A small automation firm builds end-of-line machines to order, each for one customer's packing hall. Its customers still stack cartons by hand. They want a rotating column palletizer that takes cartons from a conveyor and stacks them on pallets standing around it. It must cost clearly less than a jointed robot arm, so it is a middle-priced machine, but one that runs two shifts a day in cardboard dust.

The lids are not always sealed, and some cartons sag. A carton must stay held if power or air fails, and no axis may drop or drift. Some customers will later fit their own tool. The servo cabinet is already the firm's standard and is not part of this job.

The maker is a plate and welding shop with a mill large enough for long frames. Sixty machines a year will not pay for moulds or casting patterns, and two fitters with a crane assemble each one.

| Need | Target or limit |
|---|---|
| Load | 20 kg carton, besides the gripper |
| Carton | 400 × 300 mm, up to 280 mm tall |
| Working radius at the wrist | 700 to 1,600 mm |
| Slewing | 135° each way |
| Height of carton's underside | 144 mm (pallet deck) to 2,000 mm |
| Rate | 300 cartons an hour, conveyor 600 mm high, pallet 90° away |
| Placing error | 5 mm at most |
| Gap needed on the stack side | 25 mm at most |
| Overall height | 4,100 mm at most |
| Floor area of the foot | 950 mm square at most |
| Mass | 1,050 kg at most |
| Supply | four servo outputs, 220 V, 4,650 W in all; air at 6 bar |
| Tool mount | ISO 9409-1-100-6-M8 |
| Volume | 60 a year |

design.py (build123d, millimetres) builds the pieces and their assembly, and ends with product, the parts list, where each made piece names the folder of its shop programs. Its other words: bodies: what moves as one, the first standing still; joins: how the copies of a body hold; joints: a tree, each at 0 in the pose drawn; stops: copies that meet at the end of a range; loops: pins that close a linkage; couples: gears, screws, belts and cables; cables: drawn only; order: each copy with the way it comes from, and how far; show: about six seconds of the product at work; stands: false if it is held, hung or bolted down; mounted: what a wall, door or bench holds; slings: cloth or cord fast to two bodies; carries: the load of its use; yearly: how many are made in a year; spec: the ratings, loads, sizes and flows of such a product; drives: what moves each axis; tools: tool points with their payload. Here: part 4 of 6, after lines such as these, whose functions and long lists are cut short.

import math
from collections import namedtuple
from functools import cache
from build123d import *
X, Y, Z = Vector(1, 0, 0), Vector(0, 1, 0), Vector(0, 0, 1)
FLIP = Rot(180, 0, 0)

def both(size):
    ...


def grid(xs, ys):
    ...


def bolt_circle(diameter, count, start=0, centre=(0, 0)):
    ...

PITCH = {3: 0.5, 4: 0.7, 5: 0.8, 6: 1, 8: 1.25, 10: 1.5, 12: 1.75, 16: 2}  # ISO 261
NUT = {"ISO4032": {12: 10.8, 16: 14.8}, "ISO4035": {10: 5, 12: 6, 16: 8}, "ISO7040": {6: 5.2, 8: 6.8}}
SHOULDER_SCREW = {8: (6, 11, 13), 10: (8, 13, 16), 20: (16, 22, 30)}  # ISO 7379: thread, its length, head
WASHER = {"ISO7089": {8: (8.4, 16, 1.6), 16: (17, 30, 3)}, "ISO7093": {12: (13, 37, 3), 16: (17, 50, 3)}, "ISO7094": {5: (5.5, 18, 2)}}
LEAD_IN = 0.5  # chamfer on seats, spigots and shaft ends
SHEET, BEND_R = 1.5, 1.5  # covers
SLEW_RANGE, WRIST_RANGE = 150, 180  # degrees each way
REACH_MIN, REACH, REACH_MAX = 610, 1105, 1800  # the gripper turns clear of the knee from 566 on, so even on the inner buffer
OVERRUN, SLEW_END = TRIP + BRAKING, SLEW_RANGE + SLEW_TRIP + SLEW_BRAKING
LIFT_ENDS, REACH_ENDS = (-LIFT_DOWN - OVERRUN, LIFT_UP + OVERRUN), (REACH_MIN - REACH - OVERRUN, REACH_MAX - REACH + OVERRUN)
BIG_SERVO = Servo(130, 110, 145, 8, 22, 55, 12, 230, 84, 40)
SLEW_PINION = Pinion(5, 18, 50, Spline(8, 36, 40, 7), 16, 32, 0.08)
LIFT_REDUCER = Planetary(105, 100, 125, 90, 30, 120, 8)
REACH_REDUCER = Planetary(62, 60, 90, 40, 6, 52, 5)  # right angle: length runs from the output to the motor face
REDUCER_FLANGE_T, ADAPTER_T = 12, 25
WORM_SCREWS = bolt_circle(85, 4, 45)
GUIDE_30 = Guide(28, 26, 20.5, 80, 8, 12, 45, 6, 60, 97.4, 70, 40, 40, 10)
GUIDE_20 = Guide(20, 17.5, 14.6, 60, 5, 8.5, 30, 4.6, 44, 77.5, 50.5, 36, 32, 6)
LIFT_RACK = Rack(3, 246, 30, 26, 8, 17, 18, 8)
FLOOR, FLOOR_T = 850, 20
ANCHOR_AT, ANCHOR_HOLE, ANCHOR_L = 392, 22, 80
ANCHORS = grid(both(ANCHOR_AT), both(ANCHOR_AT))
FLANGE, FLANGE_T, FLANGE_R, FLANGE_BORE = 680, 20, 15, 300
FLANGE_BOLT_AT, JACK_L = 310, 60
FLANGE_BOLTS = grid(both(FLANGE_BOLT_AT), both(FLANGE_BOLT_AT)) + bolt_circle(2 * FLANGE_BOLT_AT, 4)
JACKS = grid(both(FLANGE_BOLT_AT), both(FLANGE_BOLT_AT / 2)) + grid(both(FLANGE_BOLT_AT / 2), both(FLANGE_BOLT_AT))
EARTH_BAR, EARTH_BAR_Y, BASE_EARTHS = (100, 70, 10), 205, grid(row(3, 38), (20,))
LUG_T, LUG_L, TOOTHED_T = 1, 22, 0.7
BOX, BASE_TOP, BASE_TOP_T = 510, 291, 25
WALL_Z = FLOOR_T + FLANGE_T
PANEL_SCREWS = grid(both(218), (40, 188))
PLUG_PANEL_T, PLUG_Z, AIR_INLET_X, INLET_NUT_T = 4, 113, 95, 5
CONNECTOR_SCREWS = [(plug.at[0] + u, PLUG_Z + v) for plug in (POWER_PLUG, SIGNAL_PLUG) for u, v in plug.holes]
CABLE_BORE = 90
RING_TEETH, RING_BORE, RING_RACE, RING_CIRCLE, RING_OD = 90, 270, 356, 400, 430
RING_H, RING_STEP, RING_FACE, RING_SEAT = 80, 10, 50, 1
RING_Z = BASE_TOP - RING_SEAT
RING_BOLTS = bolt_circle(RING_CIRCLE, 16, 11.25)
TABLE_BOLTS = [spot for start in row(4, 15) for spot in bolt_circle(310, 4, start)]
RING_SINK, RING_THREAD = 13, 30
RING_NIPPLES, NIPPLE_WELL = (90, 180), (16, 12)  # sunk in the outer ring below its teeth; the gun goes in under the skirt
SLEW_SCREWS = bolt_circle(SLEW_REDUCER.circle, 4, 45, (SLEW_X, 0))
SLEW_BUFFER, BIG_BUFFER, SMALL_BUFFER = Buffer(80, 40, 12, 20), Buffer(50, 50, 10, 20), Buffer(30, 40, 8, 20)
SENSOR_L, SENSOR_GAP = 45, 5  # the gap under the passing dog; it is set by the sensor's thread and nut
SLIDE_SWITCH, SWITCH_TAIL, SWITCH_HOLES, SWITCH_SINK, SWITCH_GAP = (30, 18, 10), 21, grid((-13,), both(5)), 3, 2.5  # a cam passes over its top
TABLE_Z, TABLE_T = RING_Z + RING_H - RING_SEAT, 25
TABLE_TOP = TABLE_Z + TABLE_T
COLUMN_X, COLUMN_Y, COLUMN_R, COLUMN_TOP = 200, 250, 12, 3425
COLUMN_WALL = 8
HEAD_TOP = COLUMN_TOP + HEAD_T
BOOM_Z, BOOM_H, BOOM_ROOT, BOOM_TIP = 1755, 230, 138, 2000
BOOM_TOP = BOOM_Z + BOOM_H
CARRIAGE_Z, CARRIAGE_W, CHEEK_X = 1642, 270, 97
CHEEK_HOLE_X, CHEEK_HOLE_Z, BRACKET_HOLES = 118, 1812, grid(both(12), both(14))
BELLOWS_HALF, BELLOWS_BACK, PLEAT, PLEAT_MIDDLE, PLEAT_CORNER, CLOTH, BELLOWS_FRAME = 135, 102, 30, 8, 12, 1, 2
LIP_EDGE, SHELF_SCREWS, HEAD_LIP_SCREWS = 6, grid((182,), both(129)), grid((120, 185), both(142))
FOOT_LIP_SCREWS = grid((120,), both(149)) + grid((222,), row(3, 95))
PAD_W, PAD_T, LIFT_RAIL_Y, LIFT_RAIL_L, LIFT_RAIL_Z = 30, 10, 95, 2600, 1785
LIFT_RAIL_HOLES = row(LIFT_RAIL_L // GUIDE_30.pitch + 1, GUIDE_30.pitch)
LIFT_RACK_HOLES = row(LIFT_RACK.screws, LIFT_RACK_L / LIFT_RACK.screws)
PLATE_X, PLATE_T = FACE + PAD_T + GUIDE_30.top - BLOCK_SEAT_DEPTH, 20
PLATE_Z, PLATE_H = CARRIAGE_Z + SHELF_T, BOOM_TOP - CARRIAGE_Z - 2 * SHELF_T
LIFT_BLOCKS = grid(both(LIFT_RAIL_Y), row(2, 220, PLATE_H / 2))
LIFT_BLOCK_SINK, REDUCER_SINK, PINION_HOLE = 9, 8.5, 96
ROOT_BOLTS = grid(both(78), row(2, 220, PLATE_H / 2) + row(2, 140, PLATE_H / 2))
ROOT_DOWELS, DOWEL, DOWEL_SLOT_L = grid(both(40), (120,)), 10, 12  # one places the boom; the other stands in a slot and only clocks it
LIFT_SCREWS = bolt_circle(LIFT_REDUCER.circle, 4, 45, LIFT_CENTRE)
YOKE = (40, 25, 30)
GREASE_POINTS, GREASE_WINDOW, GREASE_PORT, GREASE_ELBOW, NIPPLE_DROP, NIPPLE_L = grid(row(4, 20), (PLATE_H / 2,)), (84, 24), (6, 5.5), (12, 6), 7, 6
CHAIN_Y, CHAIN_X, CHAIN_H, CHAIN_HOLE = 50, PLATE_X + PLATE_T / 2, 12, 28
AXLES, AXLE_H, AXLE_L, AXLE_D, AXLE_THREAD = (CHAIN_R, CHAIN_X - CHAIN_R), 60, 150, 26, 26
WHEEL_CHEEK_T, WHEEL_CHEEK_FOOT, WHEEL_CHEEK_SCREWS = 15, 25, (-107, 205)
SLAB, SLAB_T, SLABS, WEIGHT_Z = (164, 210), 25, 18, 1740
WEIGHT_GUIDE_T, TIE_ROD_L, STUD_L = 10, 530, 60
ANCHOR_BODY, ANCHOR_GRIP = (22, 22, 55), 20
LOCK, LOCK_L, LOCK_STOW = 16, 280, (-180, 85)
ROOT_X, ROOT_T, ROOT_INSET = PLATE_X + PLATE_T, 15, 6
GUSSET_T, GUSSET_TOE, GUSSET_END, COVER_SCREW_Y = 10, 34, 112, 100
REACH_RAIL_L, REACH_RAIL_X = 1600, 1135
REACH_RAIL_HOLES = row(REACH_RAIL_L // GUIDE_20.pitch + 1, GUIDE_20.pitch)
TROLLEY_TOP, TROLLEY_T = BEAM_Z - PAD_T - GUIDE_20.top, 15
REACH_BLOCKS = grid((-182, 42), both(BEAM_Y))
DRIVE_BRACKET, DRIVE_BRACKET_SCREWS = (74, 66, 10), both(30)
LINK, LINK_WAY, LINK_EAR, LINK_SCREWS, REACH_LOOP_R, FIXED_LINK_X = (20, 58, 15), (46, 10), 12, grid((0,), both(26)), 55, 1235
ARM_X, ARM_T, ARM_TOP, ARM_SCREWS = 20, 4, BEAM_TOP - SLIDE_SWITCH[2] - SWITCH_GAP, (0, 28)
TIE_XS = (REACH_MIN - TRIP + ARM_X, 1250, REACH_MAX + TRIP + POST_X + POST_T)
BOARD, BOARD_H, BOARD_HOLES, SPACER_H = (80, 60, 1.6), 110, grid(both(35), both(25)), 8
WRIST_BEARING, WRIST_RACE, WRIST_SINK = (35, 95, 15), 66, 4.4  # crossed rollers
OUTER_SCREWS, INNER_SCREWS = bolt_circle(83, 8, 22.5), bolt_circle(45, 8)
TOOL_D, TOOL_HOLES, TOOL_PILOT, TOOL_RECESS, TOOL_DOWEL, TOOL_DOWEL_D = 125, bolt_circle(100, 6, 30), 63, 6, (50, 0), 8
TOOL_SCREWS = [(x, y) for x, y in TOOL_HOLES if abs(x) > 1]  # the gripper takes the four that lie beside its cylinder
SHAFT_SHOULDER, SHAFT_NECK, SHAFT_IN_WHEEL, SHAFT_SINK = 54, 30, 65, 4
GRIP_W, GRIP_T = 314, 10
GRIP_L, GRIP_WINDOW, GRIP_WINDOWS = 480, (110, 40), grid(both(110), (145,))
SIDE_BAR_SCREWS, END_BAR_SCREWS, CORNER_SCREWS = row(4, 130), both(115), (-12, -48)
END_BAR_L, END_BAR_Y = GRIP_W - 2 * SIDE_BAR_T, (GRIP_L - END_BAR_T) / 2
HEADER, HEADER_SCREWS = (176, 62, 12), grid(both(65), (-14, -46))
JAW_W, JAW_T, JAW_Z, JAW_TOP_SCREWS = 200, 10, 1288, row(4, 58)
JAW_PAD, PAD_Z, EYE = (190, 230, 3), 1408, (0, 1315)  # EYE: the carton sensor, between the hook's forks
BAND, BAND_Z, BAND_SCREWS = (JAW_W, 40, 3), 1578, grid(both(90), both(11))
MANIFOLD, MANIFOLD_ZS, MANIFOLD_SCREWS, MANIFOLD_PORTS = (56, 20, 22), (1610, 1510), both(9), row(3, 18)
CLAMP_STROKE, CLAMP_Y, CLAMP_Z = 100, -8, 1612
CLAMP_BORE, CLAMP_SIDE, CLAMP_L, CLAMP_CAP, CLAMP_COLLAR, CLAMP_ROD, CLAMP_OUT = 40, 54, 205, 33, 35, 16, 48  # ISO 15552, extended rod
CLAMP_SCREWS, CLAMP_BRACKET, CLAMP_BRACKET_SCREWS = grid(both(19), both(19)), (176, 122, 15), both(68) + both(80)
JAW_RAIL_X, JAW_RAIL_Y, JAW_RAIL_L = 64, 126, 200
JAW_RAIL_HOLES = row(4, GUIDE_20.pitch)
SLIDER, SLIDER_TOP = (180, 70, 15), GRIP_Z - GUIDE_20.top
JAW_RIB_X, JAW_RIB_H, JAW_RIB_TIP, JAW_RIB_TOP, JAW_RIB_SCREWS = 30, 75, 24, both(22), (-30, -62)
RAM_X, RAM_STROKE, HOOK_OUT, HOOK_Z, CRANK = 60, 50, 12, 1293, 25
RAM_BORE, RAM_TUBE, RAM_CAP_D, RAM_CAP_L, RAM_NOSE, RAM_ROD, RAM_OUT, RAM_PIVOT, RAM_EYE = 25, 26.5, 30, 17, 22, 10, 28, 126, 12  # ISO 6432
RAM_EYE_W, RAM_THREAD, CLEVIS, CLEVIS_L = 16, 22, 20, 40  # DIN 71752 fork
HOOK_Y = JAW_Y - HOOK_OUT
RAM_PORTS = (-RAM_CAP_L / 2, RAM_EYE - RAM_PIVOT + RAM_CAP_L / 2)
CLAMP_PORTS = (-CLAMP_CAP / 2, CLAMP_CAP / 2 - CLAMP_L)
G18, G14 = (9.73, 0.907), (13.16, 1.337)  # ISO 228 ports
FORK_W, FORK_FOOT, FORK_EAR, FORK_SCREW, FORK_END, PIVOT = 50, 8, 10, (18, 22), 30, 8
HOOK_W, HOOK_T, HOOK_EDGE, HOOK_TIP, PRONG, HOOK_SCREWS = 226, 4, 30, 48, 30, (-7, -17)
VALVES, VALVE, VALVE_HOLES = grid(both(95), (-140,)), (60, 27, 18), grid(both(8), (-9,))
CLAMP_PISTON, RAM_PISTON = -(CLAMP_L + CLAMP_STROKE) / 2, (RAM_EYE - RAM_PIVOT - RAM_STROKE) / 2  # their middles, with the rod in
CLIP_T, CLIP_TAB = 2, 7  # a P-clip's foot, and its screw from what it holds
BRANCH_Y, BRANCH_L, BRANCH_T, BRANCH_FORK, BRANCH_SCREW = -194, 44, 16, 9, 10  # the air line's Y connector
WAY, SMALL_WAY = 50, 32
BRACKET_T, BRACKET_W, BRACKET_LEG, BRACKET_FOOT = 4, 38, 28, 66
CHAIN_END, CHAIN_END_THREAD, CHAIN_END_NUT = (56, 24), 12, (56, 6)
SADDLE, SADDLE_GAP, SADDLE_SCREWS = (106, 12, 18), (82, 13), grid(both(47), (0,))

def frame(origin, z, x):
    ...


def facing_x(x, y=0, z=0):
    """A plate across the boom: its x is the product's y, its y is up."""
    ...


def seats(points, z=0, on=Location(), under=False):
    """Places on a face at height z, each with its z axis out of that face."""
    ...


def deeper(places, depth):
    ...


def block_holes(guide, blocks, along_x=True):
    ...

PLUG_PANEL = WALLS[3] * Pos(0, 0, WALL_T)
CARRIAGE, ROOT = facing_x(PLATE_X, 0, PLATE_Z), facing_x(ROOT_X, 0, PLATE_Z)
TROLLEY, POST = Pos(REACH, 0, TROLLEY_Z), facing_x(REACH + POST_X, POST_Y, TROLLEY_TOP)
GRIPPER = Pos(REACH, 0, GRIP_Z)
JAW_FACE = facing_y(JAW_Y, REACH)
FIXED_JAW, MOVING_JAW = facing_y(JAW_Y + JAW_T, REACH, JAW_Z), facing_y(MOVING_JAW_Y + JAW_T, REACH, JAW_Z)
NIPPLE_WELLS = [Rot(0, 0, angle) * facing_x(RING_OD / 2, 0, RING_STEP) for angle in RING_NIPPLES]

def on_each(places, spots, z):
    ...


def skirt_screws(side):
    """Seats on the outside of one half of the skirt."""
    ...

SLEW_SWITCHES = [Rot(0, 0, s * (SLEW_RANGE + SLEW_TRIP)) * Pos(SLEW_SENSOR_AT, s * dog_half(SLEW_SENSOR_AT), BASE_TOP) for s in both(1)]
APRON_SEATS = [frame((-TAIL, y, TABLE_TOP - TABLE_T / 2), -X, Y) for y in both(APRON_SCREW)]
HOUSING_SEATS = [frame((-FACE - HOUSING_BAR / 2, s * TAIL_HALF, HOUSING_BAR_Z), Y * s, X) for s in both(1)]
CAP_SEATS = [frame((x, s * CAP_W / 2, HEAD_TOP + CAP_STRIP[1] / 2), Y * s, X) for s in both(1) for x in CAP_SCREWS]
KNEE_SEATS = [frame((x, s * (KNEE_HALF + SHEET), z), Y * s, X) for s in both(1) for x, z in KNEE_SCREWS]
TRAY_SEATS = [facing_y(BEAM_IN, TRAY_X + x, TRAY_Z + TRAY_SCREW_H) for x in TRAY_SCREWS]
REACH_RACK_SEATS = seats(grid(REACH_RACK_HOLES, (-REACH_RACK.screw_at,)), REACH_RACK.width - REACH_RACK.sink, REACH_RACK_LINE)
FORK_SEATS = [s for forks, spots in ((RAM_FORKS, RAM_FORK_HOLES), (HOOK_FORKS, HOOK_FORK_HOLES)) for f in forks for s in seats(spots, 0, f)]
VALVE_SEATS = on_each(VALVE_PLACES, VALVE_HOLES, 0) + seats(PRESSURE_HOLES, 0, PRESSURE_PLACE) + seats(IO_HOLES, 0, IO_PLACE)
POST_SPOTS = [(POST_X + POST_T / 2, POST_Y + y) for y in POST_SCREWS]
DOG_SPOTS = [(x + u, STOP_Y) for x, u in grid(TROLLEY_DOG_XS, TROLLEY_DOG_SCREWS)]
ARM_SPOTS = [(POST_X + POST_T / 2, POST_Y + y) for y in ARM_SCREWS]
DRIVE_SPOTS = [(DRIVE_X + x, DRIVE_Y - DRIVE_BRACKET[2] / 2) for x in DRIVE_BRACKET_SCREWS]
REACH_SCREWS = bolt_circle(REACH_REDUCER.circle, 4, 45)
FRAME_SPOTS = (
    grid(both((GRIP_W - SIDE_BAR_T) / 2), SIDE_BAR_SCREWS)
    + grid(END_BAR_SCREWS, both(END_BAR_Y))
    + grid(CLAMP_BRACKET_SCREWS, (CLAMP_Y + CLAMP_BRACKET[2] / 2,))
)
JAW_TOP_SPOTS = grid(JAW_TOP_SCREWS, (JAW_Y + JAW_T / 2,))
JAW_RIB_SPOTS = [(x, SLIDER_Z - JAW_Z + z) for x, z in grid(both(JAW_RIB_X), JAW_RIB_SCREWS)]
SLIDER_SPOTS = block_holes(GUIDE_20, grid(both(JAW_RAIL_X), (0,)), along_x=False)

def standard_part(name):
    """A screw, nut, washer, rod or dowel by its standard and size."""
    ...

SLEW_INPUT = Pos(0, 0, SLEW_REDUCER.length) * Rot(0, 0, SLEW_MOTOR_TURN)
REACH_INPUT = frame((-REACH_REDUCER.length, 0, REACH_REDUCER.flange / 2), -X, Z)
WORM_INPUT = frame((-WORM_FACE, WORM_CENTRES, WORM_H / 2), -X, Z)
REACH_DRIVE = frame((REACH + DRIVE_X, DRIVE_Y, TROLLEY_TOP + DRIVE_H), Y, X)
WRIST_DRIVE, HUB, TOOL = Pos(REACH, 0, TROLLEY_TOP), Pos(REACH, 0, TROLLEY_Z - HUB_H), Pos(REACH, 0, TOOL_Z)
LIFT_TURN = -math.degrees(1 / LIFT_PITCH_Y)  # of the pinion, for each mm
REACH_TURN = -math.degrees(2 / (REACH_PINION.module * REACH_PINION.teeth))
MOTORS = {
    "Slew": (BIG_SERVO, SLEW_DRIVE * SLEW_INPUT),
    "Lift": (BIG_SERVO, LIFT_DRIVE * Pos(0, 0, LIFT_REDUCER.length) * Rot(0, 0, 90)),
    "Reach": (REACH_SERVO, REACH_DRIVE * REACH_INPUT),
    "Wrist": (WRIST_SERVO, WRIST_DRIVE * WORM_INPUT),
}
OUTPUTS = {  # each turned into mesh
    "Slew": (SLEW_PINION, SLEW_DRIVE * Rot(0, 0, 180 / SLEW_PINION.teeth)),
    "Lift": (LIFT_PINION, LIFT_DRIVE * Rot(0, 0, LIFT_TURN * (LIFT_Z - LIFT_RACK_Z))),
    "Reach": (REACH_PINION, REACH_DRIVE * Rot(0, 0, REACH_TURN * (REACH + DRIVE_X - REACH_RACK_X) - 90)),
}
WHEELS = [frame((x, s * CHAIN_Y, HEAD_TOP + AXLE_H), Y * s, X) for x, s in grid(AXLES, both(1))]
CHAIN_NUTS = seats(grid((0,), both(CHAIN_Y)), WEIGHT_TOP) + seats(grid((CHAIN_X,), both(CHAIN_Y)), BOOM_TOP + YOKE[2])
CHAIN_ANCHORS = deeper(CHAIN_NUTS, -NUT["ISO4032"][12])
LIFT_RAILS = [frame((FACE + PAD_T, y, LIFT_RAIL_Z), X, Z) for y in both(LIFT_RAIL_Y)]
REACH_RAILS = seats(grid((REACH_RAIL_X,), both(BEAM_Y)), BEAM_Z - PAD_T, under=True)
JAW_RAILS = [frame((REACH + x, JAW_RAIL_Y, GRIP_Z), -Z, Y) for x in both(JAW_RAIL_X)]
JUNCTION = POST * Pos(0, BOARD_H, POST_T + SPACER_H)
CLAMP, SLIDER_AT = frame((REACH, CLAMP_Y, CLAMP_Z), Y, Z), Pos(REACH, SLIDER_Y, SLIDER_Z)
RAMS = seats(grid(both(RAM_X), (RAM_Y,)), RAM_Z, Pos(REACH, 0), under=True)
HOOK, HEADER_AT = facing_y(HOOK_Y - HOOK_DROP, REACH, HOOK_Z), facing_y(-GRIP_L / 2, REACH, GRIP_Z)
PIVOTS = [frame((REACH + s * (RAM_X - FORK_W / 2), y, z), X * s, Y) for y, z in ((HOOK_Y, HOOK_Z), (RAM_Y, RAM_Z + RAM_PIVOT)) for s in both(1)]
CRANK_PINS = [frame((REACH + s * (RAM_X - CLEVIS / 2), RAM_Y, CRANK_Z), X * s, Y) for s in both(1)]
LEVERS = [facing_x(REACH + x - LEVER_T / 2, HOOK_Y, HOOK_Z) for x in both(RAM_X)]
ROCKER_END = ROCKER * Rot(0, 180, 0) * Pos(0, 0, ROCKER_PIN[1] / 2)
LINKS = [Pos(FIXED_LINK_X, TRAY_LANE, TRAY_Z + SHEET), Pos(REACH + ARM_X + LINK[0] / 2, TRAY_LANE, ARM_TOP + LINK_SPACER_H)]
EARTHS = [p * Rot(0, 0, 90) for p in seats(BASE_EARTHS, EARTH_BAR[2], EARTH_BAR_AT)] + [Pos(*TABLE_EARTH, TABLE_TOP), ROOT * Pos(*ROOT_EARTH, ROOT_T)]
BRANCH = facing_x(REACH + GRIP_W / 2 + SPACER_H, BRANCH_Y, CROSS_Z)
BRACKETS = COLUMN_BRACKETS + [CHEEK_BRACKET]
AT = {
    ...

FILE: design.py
    "Ram check": [r * frame((0, RAM_CAP_D / 2, RAM_PORTS[1]), Y, -Z) for r in RAMS],
    "Ram switch": [RAMS[0] * Pos(0, 0, RAM_PISTON + out) for out in (0, RAM_STROKE)],  # hook open, hook shut
    "Rod clevis": deeper(RAMS, -RAM_OUT - NUT["ISO4035"][10]),
    "Hook lever": LEVERS,
    "Pivot bush": LEVERS,
    "Crank bush": [lever * Pos(-CRANK, CRANK) for lever in LEVERS],
    "Hook": [HOOK],
}


def rail_seats(rails, guide, spots):
    return on_each(rails, grid(spots, (0,)), guide.high - guide.sink)


# Screws without a lock nut are set with medium-strength thread locker, all but the earth screws.
FASTENERS = {  # standard and size, places
    "Anchor stud": (f"ROD M16x{ANCHOR_L}", seats(ANCHORS, ANCHOR_L)),
    "Anchor washer": ("ISO7089 M16", seats(ANCHORS, FLOOR_T)),
    "Anchor nut": ("ISO4032 M16", seats(ANCHORS, FLOOR_T + 3)),
    "Flange washer": ("ISO7089 M16", seats(FLANGE_BOLTS, WALL_Z)),
    "Flange bolt": ("ISO4762 M16x40", seats(FLANGE_BOLTS, WALL_Z + 3)),
    "Jack screw": (f"ISO4762 M16x{JACK_L}", seats(JACKS, FLOOR_T + JACK_L)),
    "Jack nut": ("ISO4032 M16", seats(JACKS, WALL_Z)),
    "Earth screw": ("ISO4762 M6x12", deeper(EARTHS, -TOOTHED_T - LUG_T)),
    "Panel screw": ("ISO4762 M5x10", on_each(AT["Base panel"], PANEL_SCREWS, SHEET) + seats(PANEL_SCREWS, PLUG_PANEL_T, PLUG_PANEL)),
    "Connector screw": ("ISO4762 M4x8", seats(CONNECTOR_SCREWS, PLUG_PANEL_T + 4, PLUG_PANEL)),
    "Stop nut": ("ISO4035 M16", [ROCKER_END]),
    "Switch nut": ("ISO4035 M12x1", [p * FLIP for p in deeper(SLEW_SWITCHES, BASE_TOP_T)] + seats([EYE], 0, JAW_FACE)),
    "Switch screw": ("ISO4762 M3x12", on_each(AT["Slide switch"], SWITCH_HOLES, SLIDE_SWITCH[2] - SWITCH_SINK)),
    "Lock screw": (f"ISO4762 M{LOCK}x{LOCK_L}", seats([LOCK_STOW], TABLE_TOP + LOCK_L - 20)),
    "Lock nut": (f"ISO4035 M{LOCK}", seats([LOCK_STOW], TABLE_TOP)),
    "Ring bolt": ("ISO4762 M12x80", seats(RING_BOLTS, RING_Z + RING_H - RING_STEP - RING_SINK)),
    "Table bolt": ("ISO4762 M12x30", seats(TABLE_BOLTS, TABLE_TOP - RING_SINK)),
    "Slew reducer screw": ("ISO4762 M10x25", seats(SLEW_SCREWS, TABLE_TOP + REDUCER_FLANGE_T)),
    "Lift rail screw": ("ISO4762 M8x30", rail_seats(LIFT_RAILS, GUIDE_30, LIFT_RAIL_HOLES)),
    "Lift rack screw": ("ISO4762 M8x40", on_each(AT["Lift rack"], grid(LIFT_RACK_HOLES, (-LIFT_RACK.screw_at,)), LIFT_RACK.width - LIFT_RACK.sink)),
    "Bracket screw": ("ISO4762 M5x10", on_each(BRACKETS, BRACKET_HOLES, BRACKET_T)),
    "Skirt screw": ("ISO4762 M5x10", skirt_screws(1) + skirt_screws(-1)),
    "Housing screw": ("ISO4762 M5x10", APRON_SEATS + HOUSING_SEATS),
    "Cap screw": ("ISO7380 M5x8", CAP_SEATS),

    "Lip screw": ("ISO7380 M5x10", seats(FOOT_LIP_SCREWS, TABLE_TOP + BELLOWS_FRAME) + seats(HEAD_LIP_SCREWS, COLUMN_TOP - BELLOWS_FRAME, under=True)),
    "Bellows screw": ("ISO7380 M5x8", seats(SHELF_SCREWS, CARRIAGE_Z - BELLOWS_FRAME, under=True) + seats(SHELF_SCREWS, BOOM_TOP + BELLOWS_FRAME)),
    "Tie rod": (f"ROD M12x{TIE_ROD_L}", deeper(CHAIN_ANCHORS[:2], -ANCHOR_GRIP)),
    "Chain stud": (f"ROD M12x{STUD_L}", deeper(CHAIN_ANCHORS[2:], -ANCHOR_GRIP)),
    "Chain nut": ("ISO4032 M12", CHAIN_NUTS),
    "Weight nut": ("ISO4032 M12", [Pos(0, y, WEIGHT_Z - WEIGHT_GUIDE_T - z) * FLIP for z, y in grid((0, NUT["ISO4032"][12]), both(CHAIN_Y))]),
    "Axle screw": ("ISO4762 M10x30", deeper(WHEELS, CHAIN_Y - AXLE_L / 2 - WHEEL_CHEEK_T)),
    "Wheel cheek screw": ("ISO4762 M8x35", seats(grid(WHEEL_CHEEK_SCREWS, both((AXLE_L + WHEEL_CHEEK_T) / 2)), HEAD_TOP + WHEEL_CHEEK_FOOT)),
    "Lift block screw": ("ISO4762 M8x18", seats(block_holes(GUIDE_30, LIFT_BLOCKS), PLATE_T - LIFT_BLOCK_SINK, CARRIAGE)),
    "Root dowel": (f"ISO2338 {DOWEL}x30", seats(ROOT_DOWELS, -16, ROOT)),
    "Root bolt": ("ISO4762 M12x30", seats(ROOT_BOLTS, ROOT_T, ROOT)),
    "Lift reducer screw": ("ISO4762 M8x18", seats(LIFT_SCREWS, REDUCER_SINK, ROOT, under=True)),
    "Reach rail screw": ("ISO4762 M5x16", rail_seats(REACH_RAILS, GUIDE_20, REACH_RAIL_HOLES)),
    "Reach rack screw": ("ISO4762 M5x20", REACH_RACK_SEATS),
    "Tray screw": ("ISO7380 M4x6", deeper(TRAY_SEATS, -SHEET)),
    "Cable clamp screw": ("ISO4762 M4x25", on_each(AT["Cable clamp"], SADDLE_SCREWS, SADDLE[2])),
    "Cable clip screw": ("ISO7380 M4x6", deeper(AT["Cable clip"], -CLIP_T)),
    "Knee screw": ("ISO7380 M5x8 with thread lock", KNEE_SEATS),
    "Boom cover screw": ("ISO7380 M5x10", seats(grid(TIE_XS, both(COVER_SCREW_Y)), BOOM_TOP)),
    "Reach block screw": ("ISO4762 M5x20", seats(block_holes(GUIDE_20, REACH_BLOCKS), 0, TROLLEY, under=True)),
    "Drive bracket screw": ("ISO4762 M5x25", seats(DRIVE_SPOTS, 0, TROLLEY, under=True)),
    "Reach reducer screw": ("ISO4762 M5x12", seats(REACH_SCREWS, DRIVE_BRACKET[2] - 5, REACH_DRIVE * FLIP)),
    "Post screw": ("ISO4762 M6x25", seats(POST_SPOTS, 0, TROLLEY, under=True)),
    "Dog screw": ("ISO4762 M8x30", seats(DOG_SPOTS, 0, TROLLEY, under=True)),
    "Arm screw": ("ISO4762 M5x14", seats(ARM_SPOTS, ARM_T, AT["Chain arm"][0])),
    "Fixed link screw": ("ISO4762 M3x14", seats(LINK_SCREWS, LINK_EAR, LINKS[0])),
    "Moving link screw": ("ISO4762 M3x30", seats(LINK_SCREWS, LINK_EAR, LINKS[1])),
    "Board screw": ("ISO4762 M3x16", seats(BOARD_HOLES, BOARD[2], JUNCTION)),
    "Wrist reducer screw": ("ISO4762 M6x20", seats(WORM_SCREWS, 6.5, TROLLEY, under=True)),
    "Outer ring screw": ("ISO4762 M4x25", seats(OUTER_SCREWS, WRIST_SINK, HUB, under=True)),
    "Inner ring screw": ("ISO4762 M4x16", seats(INNER_SCREWS, TOOL_RECESS + SHAFT_SINK, TOOL, under=True)),
    "Tool dowel": (f"ISO2338 {TOOL_DOWEL_D}x16", seats([TOOL_DOWEL], -9, TOOL)),
    "Tool screw": ("ISO4762 M8x20", seats(TOOL_SCREWS, 0, GRIPPER, under=True)),
    "Frame screw": ("ISO4762 M5x20", seats(FRAME_SPOTS, GRIP_T, GRIPPER)),
    "Jaw top screw": ("ISO4762 M5x20", seats(JAW_TOP_SPOTS, GRIP_T, GRIPPER)),
    "Branch screw": ("ISO4762 M3x30", [BRANCH * Pos(BRANCH_SCREW, 0, BRANCH_T)]),
    "Corner screw": ("ISO4762 M6x25", [GRIPPER * frame((s * GRIP_W / 2, y, z), X * s, Y) for s in both(1) for y, z in grid(both(END_BAR_Y), CORNER_SCREWS)]),
    "Valve screw": ("ISO4762 M3x25", deeper(VALVE_SEATS, -VALVE[2])),
    "Jaw rail screw": ("ISO4762 M5x16", rail_seats(JAW_RAILS, GUIDE_20, JAW_RAIL_HOLES)),
    "Slider screw": ("ISO4762 M5x20", seats(SLIDER_SPOTS, 0, SLIDER_AT, under=True)),
    "Rib screw": ("ISO4762 M6x25", seats(grid(both(JAW_RIB_X), JAW_RIB_TOP), SLIDER[2], SLIDER_AT)),
    "Jaw screw": ("ISO4762 M5x14", seats(JAW_RIB_SPOTS, JAW_T - 5.5, MOVING_JAW)),
    "Clamp screw": ("ISO4762 M6x25", seats(CLAMP_SCREWS, CLAMP_BRACKET[2], CLAMP)),
    "Clamp nut": ("ISO4035 M12x1.25", [CLAMP * Pos(0, 0, CLAMP_OUT + CLAMP_STROKE + JAW_T + z) for z in (0, NUT["ISO4035"][12])]),
    "Header washer": ("ISO7089 M8", seats(HEADER_SCREWS, HEADER[2], HEADER_AT)),
    "Header screw": ("ISO4762 M8x35", seats(HEADER_SCREWS, HEADER[2] + WASHER["ISO7089"][8][2], HEADER_AT)),
    "Clip screw": ("ISO4762 M4x10", deeper(AT["Hose clip"] + AT["Conduit clip"], -CLIP_T)),
    "Hose plate screw": ("ISO7380 M5x12", seats(BAND_SCREWS, BAND[2], AT["Hose plate"][0])),
    "Manifold screw": ("ISO4762 M4x30", seats(grid(MANIFOLD_SCREWS, MANIFOLD_ZS), MANIFOLD[2], JAW_FACE)),
    "Fork screw": ("ISO4762 M5x16", deeper(FORK_SEATS, -FORK_FOOT)),
    "Hook screw": ("ISO7380 M5x12", seats(grid(both(RAM_X), HOOK_SCREWS), HOOK_T, HOOK)),
    "Pivot nut": ("ISO7040 M6", [p * FLIP for p in PIVOTS]),
    "Crank nut": ("ISO7040 M8", [p * FLIP for p in CRANK_PINS]),
    "Rod nut": ("ISO4035 M10x1.25", deeper(RAMS, -RAM_OUT)),
}
AT["Pivot screw"], AT["Crank pin"] = PIVOTS, CRANK_PINS
for (axis, (servo, place)), length in zip(MOTORS.items(), (25, 25, 14, 16)):
    AT[f"{axis} motor"] = AT[f"{axis} rotor"] = AT[f"{axis} input"] = [place]
    FASTENERS[f"{axis} motor screw"] = (f"ISO4762 M{servo.screw}x{length}", seats(bolt_circle(servo.circle, 4, 45), servo.flange, place))
for (axis, (gear, place)), length, washer in zip(OUTPUTS.items(), (30, 25, 10), ("ISO7093", "ISO7093", "ISO7094")):
    end = place * Pos(0, 0, -gear.stand_off - gear.width)
    AT[f"{axis} output"], AT[f"{axis} pinion"] = [place], [end]
    FASTENERS[f"{axis} end washer"] = (f"{washer} M{gear.screw} large washer", [end * FLIP])
    FASTENERS[f"{axis} end screw"] = (f"ISO4017 M{gear.screw}x{length}", deeper([end * FLIP], -WASHER[washer][gear.screw][2]))
AT.update({name: places for name, (_, places) in FASTENERS.items()})


def copies(name, piece=None):
    piece = standard_part(FASTENERS[name][0]) if piece is None else piece
    return [place * piece for place in AT[name]]


# ================================================================ parts list
ORANGE, ALUMINIUM = "#eb6a32 paint", "anodised aluminium"
S235, S355, DC01, AL6061, C45 = "mild steel S235", "structural steel S355", "steel DC01", "aluminium 6061-T6", "steel C45"


def made(names, material, finish):
    return {name: {"folder": name.lower().replace(" ", "_"), "material": material, "finish": finish} for name in names.split(", ")}


def bought(title, material, finish, grams, threads=(), **more):
    return {"bought": title, "material": material, "finish": finish, "grams": grams, "threads": list(threads), **more}


def thread(places, d, depth, pitch=None, male=False):
    return [{"male": male, "d": d, "pitch": pitch or PITCH[d], "from": list(p.position), "to": list((p * Pos(0, 0, -depth)).position)} for p in places]


def servo_drive(axis, motor, motor_grams, reducer, reducer_grams, input_grams, face, seat):
    """A motor as case and rotor, and its reducer as case, input and output."""
    servo = MOTORS[axis][0]
    tapped = face + thread(seats(bolt_circle(servo.circle, 4, 45), 0, seat), servo.screw, 2.5 * servo.screw)
    gear = OUTPUTS[axis][0] if axis in OUTPUTS else None
    end = thread(seats([(0, 0)], LEAD_IN - gear.stand_off - gear.width, under=True), gear.screw, 2.25 * gear.screw) if gear else []
    return {
        f"{axis} motor": bought(motor, "aluminium", "black paint", 0.75 * motor_grams),
        f"{axis} rotor": bought(motor, "steel", "bright steel", 0.25 * motor_grams),
        f"{axis} reducer": bought(reducer, "steel" if gear else "aluminium", "grey paint" if gear else "aluminium", 0.75 * reducer_grams - input_grams, tapped),
        f"{axis} input": bought(reducer, "steel", "bright steel", input_grams),
        f"{axis} output": bought(reducer, "steel" if gear else "bronze", "bright steel" if gear else "bronze", 0.25 * reducer_grams, end),
    }


def linear_guide(name, guide, size, length, rating, grams_a_mm, block_grams):
    title = f"profile rail and carriage {size}, standard, {length} long, {rating} kN"
    tapped = thread(seats(block_holes(guide, [(0, 0)]), guide.top), guide.screw, guide.deep)
    return {
        f"{name} rail": bought(title, "bearing steel", "ground steel", round(grams_a_mm * length)),
        f"{name} block": bought(title, "bearing steel", "ground steel", block_grams, tapped),
    }


def bearing(name, title, grams, tapped, ports=()):
    return {
        f"{name} outer": bought(title, "bearing steel", "grey steel", 0.6 * grams, ports),
        f"{name} inner": bought(title, "bearing steel", "grey steel", 0.4 * grams, tapped),
    }


def grommet(hole, wall):
    return bought(f"rubber grommet for a {hole} mm hole, {wall} mm panel", "rubber", "black rubber", round(hole**2 * (wall + 9) / 2900, 1), flexible=True)


def end_buffer(size, kind, grams):
    title = f"polyurethane rubber buffer {size.diameter} x {size.length}, {kind}, M{size.stud} stud"
    return bought(title, "rubber on steel", "black rubber", grams, thread(ORIGIN, size.stud, size.stud_l, male=True))


def port_fittings(name, size, port, grams):
    stem = thread(ORIGIN, port[0], 6, port[1], male=True)
    return {
        f"{name} elbow": bought(f"push-in elbow {size}, 6 mm tube, with a 4 mm branch, 10 bar", "brass", "nickel", grams, stem),
        f"{name} check": bought(f"pilot-operated check valve {size} with hand release, 6 mm tube, 4 mm pilot, 10 bar", "brass", "nickel", 2 * grams, stem),
    }


def fastener_finish(name):
    if name.startswith("Anchor"):
        return "brass"  # yellow zinc
    return "blackened steel" if name.startswith("Jack") or name.endswith("bolt") else "zinc steel"


CLAMP_CYLINDER = "ISO air cylinder 40 x 100, rod extended by 18, with two reed switches, 754 N at 6 bar"
RAM_CYLINDER = "round air cylinder 25 x 50, magnetic piston, 295 N at 6 bar"
ORIGIN = [Location()]
BARREL_THREAD = thread(ORIGIN, 12, SENSOR_L, 1, male=True)
PIECES = {
    **made("Floor plate", S235, "#55544f paint"),
    **made("Base flange, Base wall, Base top, Connector panel, Turntable, Stop lug, Slew dog, Column, Lift pad, Rack pad, Foot rib", S235, ORANGE),
    **made("Housing bar, Head plate, Cap strip, Wheel cheek, Cable bracket, Carriage plate, Carriage cheek, Lower shelf, Upper shelf", S235, ORANGE),
    **made("Chain yoke, Root plate, Near beam, Far beam, Knee brace, Boom tie, Tip plate, Reach pad, Rack strip, Relief bar", S235, ORANGE),
    **made("Earth bar, Lift stop, Lift striker, Lift cam, End block, Cheek bracket", S235, ORANGE),
    **made("Base panel, Far skirt, Near skirt, Rear housing, Housing side, Pinion guard, Top cap, Knee cover, Boom cover, Boom side, Cable tray", DC01, ORANGE),
    **made("Weight slab", S235, "dark grey paint"),
    **made("Weight guide", "acetal (POM)", "white plastic"),
    **made("Slew pinion, Lift pinion, Reach pinion", "case-hardening steel 16MnCr5", "blackened steel"),
    **made("Wheel axle, Wheel spacer, Chain wheel, Wrist housing, Wrist shaft, Slew eccentric, Tool spigot", C45, "blackened steel"),
    **made("Hook lever, Slew stop, Trolley dog, Chain arm", S355, "blackened steel"),
    **made("Trolley plate", AL6061, "black paint"),
    **made("Drive bracket, Trolley post, Gripper plate, Side bar, End bar, Jaw header, Fixed jaw, Moving jaw", AL6061, ALUMINIUM),
    **made("Jaw slider, Jaw rib, Clamp bracket, Hose plate, Ram fork, Hook fork", AL6061, ALUMINIUM),
    **made("Hook", "stainless steel 304", "stainless steel"),
    **made("Jaw pad", "rubber NR", "black rubber"),
    **made("Strike plate", S355, "blackened steel"),
    **made("Junction board", "FR4", "green plastic"),
    **servo_drive(
        "Slew", "AC servo motor 130, 1.5 kW, 7.2 N m, 2000 rpm, with brake and absolute encoder", 9500,
        "planetary reducer 142, 40:1, 450 N m, 5 arcmin, splined shaft", 16000, 400, [], SLEW_INPUT,
    ),
    **servo_drive(
        "Lift", "AC servo motor 130, 2 kW, 7.7 N m, 2500 rpm, with brake and absolute encoder", 10000,
        "planetary reducer 100, 15:1, 200 N m, 300 N m peak, splined shaft", 8000, 350,
        thread(seats(bolt_circle(LIFT_REDUCER.circle, 4, 45), under=True), LIFT_REDUCER.screw, REDUCER_FLANGE_T), Pos(0, 0, LIFT_REDUCER.length),
    ),
    **servo_drive(
        "Reach", "AC servo motor 60, 400 W, 1.27 N m, 3000 rpm, with 1.3 N m spring brake and absolute encoder", 1800,
        "right-angle planetary reducer 60, 7:1, 25 N m, splined shaft", 1700, 170,
        thread(seats(REACH_SCREWS, under=True), REACH_REDUCER.screw, 2 * REACH_REDUCER.screw), REACH_INPUT,
    ),
    **servo_drive(
        "Wrist", "AC servo motor 80, 750 W, 2.39 N m, 3000 rpm, with absolute encoder", 2700,
        "worm reducer size 50, 30:1, 84 N m, oil filled", 3500, 600, thread(seats(WORM_SCREWS, under=True), 6, 14), WORM_INPUT,
    ),
    "Wrist key": bought("parallel key DIN6885 A 8 x 7 x 50", C45, "bright steel", 21),
    **linear_guide("Lift", GUIDE_30, 30, LIFT_RAIL_L, 38.7, 4.47, 880),
    **linear_guide("Reach", GUIDE_20, 20, REACH_RAIL_L, 17.8, 2.21, 300),
    **linear_guide("Jaw", GUIDE_20, 20, JAW_RAIL_L, 17.8, 2.21, 300),
    **bearing(
        "Slewing ring", "four-point slewing bearing 270 x 460 x 80, sealed, module 5, 90 outer teeth", 50000,
        thread(seats(TABLE_BOLTS, RING_H), 12, RING_THREAD), thread(deeper(NIPPLE_WELLS, NIPPLE_WELL[1]), GREASE_PORT[0], 2 * GREASE_PORT[1]),
    ),
    **bearing("Wrist bearing", "crossed roller bearing RU66, sealed", 620, thread(seats(INNER_SCREWS, WRIST_BEARING[2]), 4, WRIST_BEARING[2])),
    "Wheel bearing outer": {"bought": "BEARING 6204"},
    "Wheel bearing inner": {"bought": "BEARING 6204"},
    "Lift rack": bought("hardened rack, module 3, 30 x 29, 246 teeth", C45, "blackened steel", 13500),
    "Reach rack": bought("hardened rack, module 2, 20 x 20, 212 teeth", C45, "blackened steel", 3600),
    "Lower bellows": bought("pleated way cover 284 x 113, 46 pleats of 30, 82 to 2396 long, with stiffeners and end frames", "fabric", "#26272a plastic", 1500),
    "Upper bellows": bought("pleated way cover 284 x 151, 52 pleats of 30, 102 to 2718 long, with stiffeners and end frames", "fabric", "#26272a plastic", 1800),
    "Circlip": bought("bore circlip DIN 472 47 x 1.75", "spring steel", "blackened steel", 8, flexible=True),
    "Chain anchor": bought("leaf chain anchor, tapped M12; a pair comes pinned to its 2.88 m of LH0823, 22 kN", "steel", "zinc steel", 160, thread([FLIP], 12, ANCHOR_GRIP + 8)),
    "Slew buffer": end_buffer(SLEW_BUFFER, "cellular, 370 J at 30 mm and 31 kN", 260),
    "Big buffer": end_buffer(BIG_BUFFER, "90 Shore A, 1180 N/mm", 160),
    "Buffer": end_buffer(SMALL_BUFFER, "80 Shore A, 265 N/mm", 50),
    "Stop pin": bought("shoulder screw 20 x 70, M16, ISO 7379", "alloy steel 12.9", "blackened steel", 250, thread(ORIGIN, *SHOULDER_SCREW[20][:2], male=True)),
    "Grease nipple": bought("cone grease nipple M6 x 1", "steel", "zinc steel", 3, thread(ORIGIN, *GREASE_PORT, male=True)),
    "Grease elbow": bought("grease line elbow M6, for 4 mm line", "brass", "nickel", 8, thread(ORIGIN, *GREASE_PORT, male=True)),
    "Access plug": bought("ribbed blanking plug for a 22 mm hole", "LDPE", "black plastic", 2, flexible=True),
    "Lift chain end": bought(
        "end fitting M50 x 1.5; a pair comes on its 1.55 m of closed round cable chain 46, bore 38, R100", "PA6", "black plastic", 45,
        thread(ORIGIN, WAY, CHAIN_END_THREAD, 1.5, male=True),
    ),
    "Chain end nut": bought("lock nut M50 x 1.5", "PA6", "black plastic", 6, thread([FLIP], WAY, CHAIN_END_NUT[1], 1.5)),
    "Reach chain end": bought("end link; a pair comes on its 0.85 m of cable chain 10 x 46, R55", "PA6", "black plastic", 6),
    "Link spacer": bought("spacer sleeve 3.2 x 6 x 12", "PA6", "white plastic", 0.3),
    "Slide switch": bought("flat inductive proximity sensor 30 x 18 x 10, 5 mm, PNP, opening, 24 V", "PBT-GF30", "black plastic", 12),
    "Pressure switch": bought("in-line pressure switch, 6 mm tube, set to 5 bar, PNP, 24 V", "PBT-GF30", "black plastic", 25),
    "Distributor": bought("passive distributor box, ten M8 ports, keyed M12 connector of 12 poles, 24 V 1.5 A", "PBT-GF30", "black plastic", 140),
    "Limit switch": bought("inductive proximity sensor M12, 8 mm on all metals, PNP, opening, 24 V", "brass", "nickel", 25, BARREL_THREAD),
    "Carton sensor": bought("photoelectric sensor M12, PNP, 24 V", "brass", "red plastic", 25, BARREL_THREAD),
    "Power inlet": bought("power inlet, heavy-duty bulkhead connector 24 B, modular, keyed, 500 V 40 A", "aluminium", "grey paint", 380),
    "Signal connector": bought("heavy-duty bulkhead connector 10 B, keyed, 24 V supply and signals, 10 A", "aluminium", "grey paint", 220),
    "Toothed washer": bought("toothed lock washer DIN 6797 A 6.4", "spring steel", "zinc steel", 0.3),
    "Earth lug": bought("crimp ring lug M6, 6 mm2", "copper", "tin", 2),
    "Bore grommet": grommet(CABLE_BORE, TABLE_T),
    "Air inlet": bought("push-in bulkhead union M16 x 1, 8 mm tube", "brass", "nickel", 40, thread(ORIGIN, 16, 22, 1, male=True)),
    "Inlet nut": bought("bulkhead lock nut M16 x 1", "brass", "nickel", 5, thread([FLIP], 16, INLET_NUT_T, 1)),
    "Bracket grommet": grommet(WAY, BRACKET_T),
    "Column grommet": grommet(WAY, COLUMN_WALL),
    "Small grommet": grommet(SMALL_WAY, COLUMN_WALL),
    "Knee grommet": grommet(WAY, SHEET),
    **{name: bought("spacer sleeve 3.2 x 6 x 8", "PA6", "white plastic", 0.2) for name in ("Board spacer", "Branch spacer")},
    "Clamp barrel": bought(
        CLAMP_CYLINDER, "aluminium", ALUMINIUM, 755,
        thread(seats(CLAMP_SCREWS), 6, 16) + thread([facing_x(CLAMP_SIDE / 2, 0, z) for z in CLAMP_PORTS], G14[0], 10, G14[1]),
    ),
    "Clamp rod": bought(CLAMP_CYLINDER, C45, "chrome", 365, thread([Pos(0, 0, CLAMP_OUT + 24)], 12, 24, 1.25, male=True)),
    "Ram barrel": bought(RAM_CYLINDER, "stainless steel 304", "aluminium", 230, thread([frame((0, RAM_CAP_D / 2, z), Y, X) for z in RAM_PORTS], G18[0], 7, G18[1])),
    "Ram rod": bought(RAM_CYLINDER, "stainless steel", "chrome", 100, thread([Pos(0, 0, RAM_OUT + RAM_THREAD)], 10, RAM_THREAD, 1.25, male=True)),
    "Clamp switch": bought(CLAMP_CYLINDER, "PA6", "black plastic", 3),
    "Ram switch": bought("reed sensor, 24 V, on a spring clip for a 25 mm round cylinder", "PA6", "black plastic", 4, flexible=True),
    "Rod clevis": bought("rod clevis DIN 71752 G10 x 20, M10 x 1.25", "steel", "zinc steel", 75, thread([FLIP], 10, CLEVIS_L - CLEVIS, 1.25)),
    "Pivot screw": bought("shoulder screw 8 x 50, M6, ISO 7379", "alloy steel 12.9", "zinc steel", 27, thread(ORIGIN, 6, 11, male=True)),
    "Crank pin": bought("shoulder screw 10 x 20, M8, ISO 7379", "alloy steel 12.9", "zinc steel", 26, thread(ORIGIN, 8, 13, male=True)),
    **port_fittings("Ram", "G1/8", G18, 16),
    **port_fittings("Clamp", "G1/4", G14, 22),
    "Manifold": bought("push-in manifold, two inlets, three branches, spare ports plugged, 6 mm tube", "PBT-GF30", "black plastic", 25),
    "Air branch": bought("push-in Y connector, 8 mm to two 6 mm tubes, 10 bar", "PBT-GF30", "black plastic", 14),
    "Hose clip": bought("P-clip for 14 mm hose", "steel", "zinc steel", 5),
    "Conduit clip": bought("P-clip for 18 mm conduit", "steel", "blackened steel", 7),
    "Cable clamp": bought("strain relief cable clamp, 82 wide, rubber lined", "PA6", "black plastic", 10),
    "Cable clip": bought("P-clip for 4 mm cable", "PA6", "black plastic", 0.4),
    "Pivot bush": bought("wrapped plain bush 8 x 10 x 10, PTFE lined", "steel", "tin", 2),
    "Crank bush": bought("wrapped plain bush 10 x 12 x 10, PTFE lined", "steel", "tin", 2.5),
    "Valve": bought("pneumatic solenoid valve 5/3, closed centre, G1/8, two coils 24 V DC 3 W, with fittings and exhaust throttles", "aluminium", "aluminium", 230),
    **{name: {"bought": size, "finish": fastener_finish(name)} for name, (size, _) in FASTENERS.items()},
}
PIECES["Base flange"]["threads"] = thread(seats(JACKS, FLANGE_T), 16, FLANGE_T)
PIECES["Earth bar"]["threads"] = thread(seats(BASE_EARTHS, EARTH_BAR[2]), 6, EARTH_BAR[2])
PIECES["Chain yoke"]["threads"] = thread([Pos(0, 0, YOKE[2])], 12, YOKE[2])
PIECES["Anchor stud"]["hosted"] = True  # a resin anchor, drawn only above the concrete that holds it
for axis, grams in zip(OUTPUTS, (41, 22, 3)):
    PIECES[f"{axis} end washer"].update(material="steel", grams=grams)


def named(text):
    """Copies from a list such as "Column, Buffer-1, Lift block-3..4": a bare name stands for all of its copies."""
    found = []
    for item in text.split(", "):
        name, _, numbers = item.partition("-")
        first, _, last = numbers.partition("..")
        found += [f"{name}-{k}" for k in (range(int(first), int(last or first) + 1) if numbers else range(1, len(AT[name]) + 1))]
    return found


def place_of(copy):
    name, number = copy.split("-")
    return AT[name][int(number) - 1]


def axis_of(place):
    return place.z_axis.direction


# ================================================================ bodies, joins and joints
BODIES = {
    "base": named("Floor plate"),  # with the slew stop, which its two buffers hold still but for a crash
    "column": named(
        "Column, Slewing ring inner, Turntable, Table bolt, Slew dog, Lift pad, Rack pad, Foot rib, Housing bar, Head plate, Cap strip, "
        "Lift rail, Lift rail screw, Lift rack, Lift rack screw, Slew reducer, Slew reducer screw, Slew motor, Slew motor screw, "
        "Far skirt, Near skirt, Skirt screw, Rear housing, Housing side, Pinion guard, Housing screw, Top cap, Cap screw, Lower bellows, Lip screw, "
        "Cable bracket, Bracket grommet, Lift chain end-1, Chain end nut-1, Bracket screw-1..12, Bore grommet-2, Column grommet, Small grommet, "
        "Lift stop, Big buffer, Slide switch-1..2, Switch screw-1..4, Cable clip-1..7, Cable clip screw-1..7, "
        "Toothed washer-4, Earth lug-4, Earth screw-4, Slew eccentric, Access plug, Lock screw, Lock nut, "
        "Wheel cheek, Wheel cheek screw, Wheel axle, Axle screw, Wheel spacer, Wheel bearing inner"
    ),
    "counterweight": named("Weight slab, Weight guide, Tie rod, Weight nut, Chain nut-1..2, Chain anchor-1..2"),
    "boom": named(
        "Carriage plate, Carriage cheek, Lower shelf, Upper shelf, Chain yoke, Chain stud, Chain nut-3..4, Chain anchor-3..4, "
        "Lift block, Lift block screw, Upper bellows, Bellows screw, Cheek bracket, Lift chain end-2, Chain end nut-2, Bracket screw-13..16, "
        "Lift striker, Lift cam, Grease nipple-1..4, Grease elbow, Reach chain end-1, Fixed link screw, "
        "Root plate, Root dowel, Root bolt, Near beam, Far beam, Knee brace, Boom tie, Tip plate, Reach pad, Rack strip, "
        "Reach rail, Reach rail screw, Reach rack, Reach rack screw, Cable tray, Tray screw, "
        "Lift reducer, Lift reducer screw, Lift motor, Lift motor screw, Knee cover, Knee screw, Knee grommet, Boom cover, Boom side, Boom cover screw, "
        "End block, Buffer, Slide switch-3..4, Switch screw-5..8, Cable clip-8..11, Cable clip screw-8..11, "
        "Toothed washer-5, Earth lug-5, Earth screw-5"
    ),
    "trolley": named(
        "Trolley plate, Reach block, Reach block screw, Drive bracket, Drive bracket screw, Trolley post, Post screw, "
        "Junction board, Board spacer, Board screw, Reach reducer, Reach reducer screw, Reach motor, Reach motor screw, "
        "Wrist reducer, Wrist reducer screw, Wrist motor, Wrist motor screw, Wrist housing, Wrist bearing outer, Outer ring screw, "
        "Conduit clip-1, Clip screw-3, Trolley dog, Dog screw, Chain arm, Arm screw, Reach chain end-2, Link spacer, Moving link screw"
    ),
    "gripper": named(
        "Wrist shaft, Wrist key, Wrist output, Wrist bearing inner, Inner ring screw, Tool dowel, Tool screw, Gripper plate, Side bar, End bar, "
        "Frame screw, Corner screw, Valve, Valve screw, Jaw rail, Jaw rail screw, Clamp bracket, Clamp barrel, Clamp screw, Clamp elbow, "
        "Fixed jaw, Jaw pad-1, Jaw header, Header screw, Hose clip, Clip screw-1..2, Hose plate, Hose plate screw, Manifold, Manifold screw, "
        "Header washer, Jaw top screw, Conduit clip-2, Clip screw-4, Air branch, Branch spacer, Branch screw, "
        "Carton sensor, Switch nut-3, Ram fork, Hook fork, Fork screw, Pivot screw, Pivot nut, "
        "Tool spigot, Clamp check, Clamp switch, Pressure switch, Distributor"
    ),
    "jaw": named("Moving jaw, Jaw pad-2, Jaw slider, Jaw rib, Jaw block, Slider screw, Rib screw, Jaw screw, Clamp rod, Clamp nut"),
    "hook": named("Hook, Hook lever, Hook screw, Pivot bush, Crank bush"),
}


def joint(name, kind, on, moves, place, span=None):
    return {"name": name, "type": kind, "on": on, "moves": moves, "at": list(place.position), "axis": list(axis_of(place)), **({"range": list(span)} if span else {})}


# Slew, lift and reach are given from buffer to buffer.
JOINTS = [
    joint("slew", "hinge", "base", "column", Pos(0, 0, RING_Z + RING_H / 2), both(SLEW_END)),
    joint("lift", "slide", "column", "boom", Pos(PLATE_X, 0, PLATE_Z + PLATE_H / 2), LIFT_ENDS),
    joint("reach", "slide", "boom", "trolley", facing_x(REACH, 0, TROLLEY_TOP), REACH_ENDS),
    joint("wrist", "hinge", "trolley", "gripper", HUB, both(WRIST_RANGE)),
    joint("clamp", "slide", "gripper", "jaw", CLAMP * FLIP, (0, CLAMP_STROKE)),
    joint("hook", "hinge", "gripper", "hook", facing_x(REACH, HOOK_Y, HOOK_Z), (0, 90)),
    joint("counterweight", "slide", "column", "counterweight", Pos(0, 0, WEIGHT_Z), (-LIFT_ENDS[1], -LIFT_ENDS[0])),
]
COUPLES = [
    {"follows": "counterweight", "drive": "lift", "ratio": -1, "cable": True},  # by the two leaf chains
    {"follows": "slew pinion", "drive": "slew", "ratio": RING_TEETH / SLEW_PINION.teeth, "between": named("Slew pinion, Slewing ring outer")},
    {"follows": "lift pinion", "drive": "lift", "ratio": LIFT_TURN, "between": named("Lift pinion, Lift rack")},
    {"follows": "reach pinion", "drive": "reach", "ratio": REACH_TURN, "between": named("Reach pinion, Reach rack")},
]
for axis, carrier, ratio in (("Slew", "column", 40), ("Lift", "boom", 15), ("Reach", "trolley", 7), ("Wrist", "trolley", 30)):
    rotor, output = f"{axis.lower()} rotor", f"{axis.lower()} pinion" if axis in OUTPUTS else "wrist"
    if axis in OUTPUTS:
        BODIES[output] = named(f"{axis} output, {axis} pinion, {axis} end washer, {axis} end screw")
        JOINTS.append(joint(output, "hinge", carrier, output, OUTPUTS[axis][1]))
    BODIES[rotor] = named(f"{axis} rotor, {axis} input")
    JOINTS.append(joint(rotor, "hinge", carrier, rotor, MOTORS[axis][1]))
    COUPLES.append({"follows": rotor, "drive": output, "ratio": ratio, "between": named(f"{axis} input, {axis} output"), "unit": True})
for k, place in enumerate(WHEELS, 1):
    BODIES[f"chain wheel {k}"] = named(f"Chain wheel-{k}, Wheel bearing outer-{k}, Circlip-{k}")
    JOINTS.append(joint(f"chain wheel {k}", "hinge", "column", f"chain wheel {k}", place))
for k, place in enumerate(RAMS, 1):
    BODIES[f"barrel {k}"] = named(f"Ram barrel-{k}, Ram elbow-{k}, Ram check-{k}")
    BODIES[f"rod {k}"] = named(f"Ram rod-{k}, Rod nut-{k}, Rod clevis-{k}, Crank pin-{k}, Crank nut-{k}")
    JOINTS.append(joint(f"ram swing {k}", "hinge", "gripper", f"barrel {k}", place * facing_x(0, 0, -RAM_PIVOT)))
    JOINTS.append(joint(f"ram {k}", "slide", f"barrel {k}", f"rod {k}", place, (0, RAM_STROKE)))
BODIES["barrel 1"] += named("Ram switch")


def joined(first, others, how):
    return [[a, b, how] for a in named(first) for b in named(others)]


def paired(first, second, how):
    return [[a, b, how] for a, b in zip(named(first), named(second))]


JOINS = [  # welds are MAG fillets, unless a comment says otherwise
    *joined("Base wall", "Base flange, Base top", "weld"),
    *joined("Base wall-1, Base wall-4", "Base wall-2..3", "weld"),
    *joined("Base top", "Stop lug", "weld"),
    *joined("Slew stop", "Strike plate", "weld"),
    *joined("Base flange", "Earth bar", "weld"),
    *joined("Connector panel", "Relief bar", "weld"),
    *joined("Column", "Turntable, Foot rib, Lift pad, Rack pad, Lift stop, Housing bar, Head plate", "weld"),
    *joined("Turntable", "Foot rib, Slew dog", "weld"),  # the dog is bevelled and welded through
    *joined("Head plate", "Cap strip", "weld"),
    *joined("Carriage plate", "Carriage cheek, Lower shelf, Upper shelf", "weld"),  # in grooves, dressed flush
    *joined("Carriage cheek, Lift cam", "Lower shelf, Upper shelf", "weld"),
    *joined("Carriage plate", "Lift striker", "weld"),
    *paired("Lift striker", "Lower shelf, Upper shelf", "weld"),
    *joined("Upper shelf", "Chain yoke", "weld"),
    *joined("Near beam, Far beam", "Root plate, Tip plate, Boom tie", "weld"),
    *joined("Near beam", "Knee brace-1, Reach pad-1, Rack strip, End block", "weld"),
    *joined("Far beam", "Knee brace-2, Reach pad-2", "weld"),
    *joined("Root plate", "Knee brace", "weld"),
    *joined("Rear housing", "Housing side, Pinion guard", "weld"),  # TIG, ground flush
    *joined("Boom cover", "Boom side", "weld"),  # stitched inside
    *paired("Wheel bearing outer", "Chain wheel", "press"),
    *paired("Pivot bush", "Hook lever", "press"),
    *paired("Crank bush", "Hook lever", "press"),
    *joined("Root dowel", "Carriage plate", "press"),
    *joined("Tool dowel, Tool spigot", "Gripper plate", "press"),
    *joined("Access plug", "Turntable", "press"),
    *joined("Ram switch", "Ram barrel-1", "clamp"),
    *paired("Jaw pad", "Fixed jaw, Moving jaw", "glue"),
]


# ================================================================ order of assembly
def put(text, way, travel=60):
    return [{"put": [copy], "from": list(way), "travel": travel} for copy in named(text)]


def unit(text, way, travel=120):
    return [{"put": named(text), "from": list(way), "travel": travel}]


def fit(text, travel=45):
    """Each comes in along its own axis."""
    return [{"put": [copy], "from": list(axis_of(place_of(copy))), "travel": travel} for copy in named(text)]


def steer(text, *moves):
    """Each comes in by several straight moves, given from its place outward."""
    return [{"put": [copy], "path": [list(move) for move in moves]} for copy in named(text)]


def screw_down(axis, guide):
    """A rail's screws; a block that stands over one is pushed aside."""
    steps = fit(f"{axis} rail screw")
    for step in steps:
        for block in named(f"{axis} block"):
            place = place_of(block)
            away, along = place.position - place_of(step["put"][0]).position, place.x_axis.direction
            if away.length < 0.7 * guide.block_l:
                step["aside"] = {block: list(along * math.copysign(0.8 * guide.block_l, away.dot(along)))}
    return steps


def group(name, steps, way, travel):
    return [{"group": name, "steps": steps}, {"put": [f"@{name}"], "from": list(way), "travel": travel}]


def steered_group(name, steps, *moves):
    return [{"group": name, "steps": steps}, {"put": [f"@{name}"], "path": [list(move) for move in moves]}]

def reducer(axis, way=Z):
    return unit(f"{axis} reducer, {axis} input, {axis} output", way)


def splined_pinion(axis):
    return put(f"{axis} pinion", -axis_of(OUTPUTS[axis][1])) + fit(f"{axis} end washer, {axis} end screw")


def motor(axis):
    return unit(f"{axis} motor, {axis} rotor", axis_of(MOTORS[axis][1]), 70) + fit(f"{axis} motor screw")


def chain_wheel(k):
    way = axis_of(WHEELS[k - 1])
    steps = put(f"Chain wheel-{k}", Z) + unit(f"Wheel bearing outer-{k}, Wheel bearing inner-{k}", way) + fit(f"Circlip-{k}")
    return group(f"wheel {k}", steps, way, 60) + fit(f"Wheel spacer-{k}")


def ram(k):
    steps = unit(f"Ram barrel-{k}, Ram rod-{k}", Z) + fit(f"Rod nut-{k}, Rod clevis-{k}, Ram elbow-{k}, Ram check-{k}")
    return group(f"ram {k}", steps, -Y, 60)


BASE_FRAME = put("Base flange, Earth bar, Base wall", Z, 250) + group("base top", put("Base top, Stop lug", -Z), Z, 250)
COLUMN_FRAME = (
    put("Column", Z) + put("Lift stop", X) + fit("Rack pad, Lift pad") + put("Housing bar", -X)
    + put("Turntable, Slew dog", -Z) + put("Foot rib, Head plate, Cap strip", Z)
)
COLUMN_STEPS = (
    group("column frame", COLUMN_FRAME, Z, 100)
    + unit("Lift rail-1, Lift block-1..2", X) + unit("Lift rail-2, Lift block-3..4", X) + screw_down("Lift", GUIDE_30) + fit("Lift rack, Lift rack screw")
    + fit("Slide switch-1..2, Switch screw-1..4, Slew eccentric") + put("Bore grommet-2", -Z)
    + group("slew drive", reducer("Slew") + splined_pinion("Slew") + motor("Slew"), Z, 120) + fit("Slew reducer screw", 420)
    + fit("Cable clip-1..7, Cable clip screw-1..7, Toothed washer-4, Earth lug-4, Earth screw-4")
)
WEIGHT_STEPS = put("Weight guide-1, Weight slab, Weight guide-2", Z) + fit("Tie rod", TIE_ROD_L) + fit("Weight nut, Chain nut-1..2, Chain anchor-1..2")
HEAD_STEPS = (
    put("Wheel cheek-1", Z)
    + group("rear axle", put("Wheel axle-1", Z) + chain_wheel(1) + chain_wheel(2), Y, 60)
    + group("front axle", put("Wheel axle-2", Z) + chain_wheel(3) + chain_wheel(4), Y, 60)
    + put("Wheel cheek-2", Y) + fit("Axle screw")
)
CARRIAGE_FRAME = (
    put("Carriage plate, Lift striker, Carriage cheek", -X) + put("Lower shelf", -Z) + put("Upper shelf, Chain yoke", Z) + put("Lift cam", -X)
)
CARRIAGE_STEPS = group("carriage frame", CARRIAGE_FRAME, Z, 100) + fit("Grease elbow, Grease nipple-1..4")
BOOM_FRAME = (
    put("Root plate, Near beam, Far beam, Tip plate", X) + put("Boom tie", Z)
    + put("End block, Knee brace, Reach pad", -Z, 160) + put("Rack strip", Y)
)
TROLLEY_STEPS = (
    put("Trolley plate, Trolley dog", Z) + fit("Dog screw")
    + group("wrist drive", reducer("Wrist") + motor("Wrist"), Z, 100) + fit("Wrist reducer screw")
    + group("reach drive", reducer("Reach") + fit("Drive bracket, Reach reducer screw") + splined_pinion("Reach") + motor("Reach"), Z, 100)
    + fit("Drive bracket screw") + put("Wrist housing", -Z) + unit("Wrist bearing outer, Wrist bearing inner", -Z) + fit("Outer ring screw")
    + group("wrist shaft", put("Wrist shaft", Z) + fit("Wrist key"), -Z, 130) + fit("Inner ring screw, Conduit clip-1, Clip screw-3")
)
BOOM_STEPS = (
    group("boom frame", BOOM_FRAME, Z, 100)
    + fit("Reach rack, Reach rack screw") + group("tray", fit("Cable tray, Reach chain end-1, Fixed link screw"), -Z, 120) + fit("Tray screw", 20)
    + fit("Cable clip-8..11, Cable clip screw-8..11, Toothed washer-5, Earth lug-5, Earth screw-5")
    + group("lift gear", reducer("Lift") + splined_pinion("Lift"), X, 120) + fit("Lift reducer screw")
    + [{"put": named("Lift motor, Lift rotor"), "path": [list(X * (BIG_SERVO.shaft_l + 3)), list(Z * -BOOM_H)]}] + fit("Lift motor screw")
    + fit("Buffer, Slide switch-3..4, Switch screw-5..8")
    + unit("Reach rail-1, Reach block-1, Reach block-3", -Z) + unit("Reach rail-2, Reach block-2, Reach block-4", -Z) + screw_down("Reach", GUIDE_20)
    + group("trolley", TROLLEY_STEPS, -Z, 250) + fit("Reach block screw")
    + group("post", put("Trolley post", Z) + fit("Board spacer, Junction board, Board screw"), Z, 240) + fit("Post screw")
    + fit("Chain arm, Arm screw, Link spacer, Reach chain end-2, Moving link screw")
)
GRIPPER_FRAME = (
    put("Gripper plate, Tool spigot, Tool dowel, Side bar, Clamp bracket", -Z, 130) + fit("Frame screw-1..8, Frame screw-13..16")
    + fit("Valve, Pressure switch, Distributor, Valve screw, Branch spacer, Air branch, Branch screw")
    + unit("Jaw rail-1, Jaw block-1", -Z) + unit("Jaw rail-2, Jaw block-2", -Z) + screw_down("Jaw", GUIDE_20)
)
MOVING_JAW_STEPS = put("Jaw slider, Jaw rib", -Z) + fit("Rib screw, Moving jaw, Jaw screw, Jaw pad-2")
FIXED_JAW_STEPS = (
    put("Fixed jaw, Jaw pad-1", Y) + put("Carton sensor", -Y)
    + fit("Switch nut-3, Hose plate, Hose plate screw, Manifold, Manifold screw, Ram fork, Hook fork, Fork screw")
    + group("hook", put("Hook, Hook lever", Y) + fit("Pivot bush, Crank bush, Hook screw"), -Y, 60) + ram(1) + ram(2)
    + fit("Pivot screw, Crank pin", 70) + fit("Pivot nut, Crank nut", 14) + put("Ram switch", -X)
)
GRIPPER_STEPS = (
    GRIPPER_FRAME + steered_group("clamp", unit("Clamp barrel, Clamp rod, Clamp switch", Z) + fit("Clamp check, Clamp elbow"), Y * -CLAMP_L, Z * -CLAMP_L)
    + fit("Clamp screw", GRIP_L / 2) + steered_group("moving jaw", MOVING_JAW_STEPS, Y * 30, Z * -CLAMP_L) + fit("Slider screw, Clamp nut", 100)
    + put("End bar-1", -Y) + put("End bar-2", Y) + fit("Frame screw-9..12, Corner screw, Conduit clip-2, Clip screw-4")
    + group("fixed jaw", FIXED_JAW_STEPS, -Z, 150) + put("Jaw header", -Y) + fit("Header washer, Header screw, Jaw top screw, Hose clip, Clip screw-1..2")
)
CONNECTOR_STEPS = (
    fit("Connector panel") + put("Relief bar", -Y) + fit("Power inlet, Signal connector, Connector screw, Air inlet, Inlet nut, Cable clamp, Cable clamp screw")
)
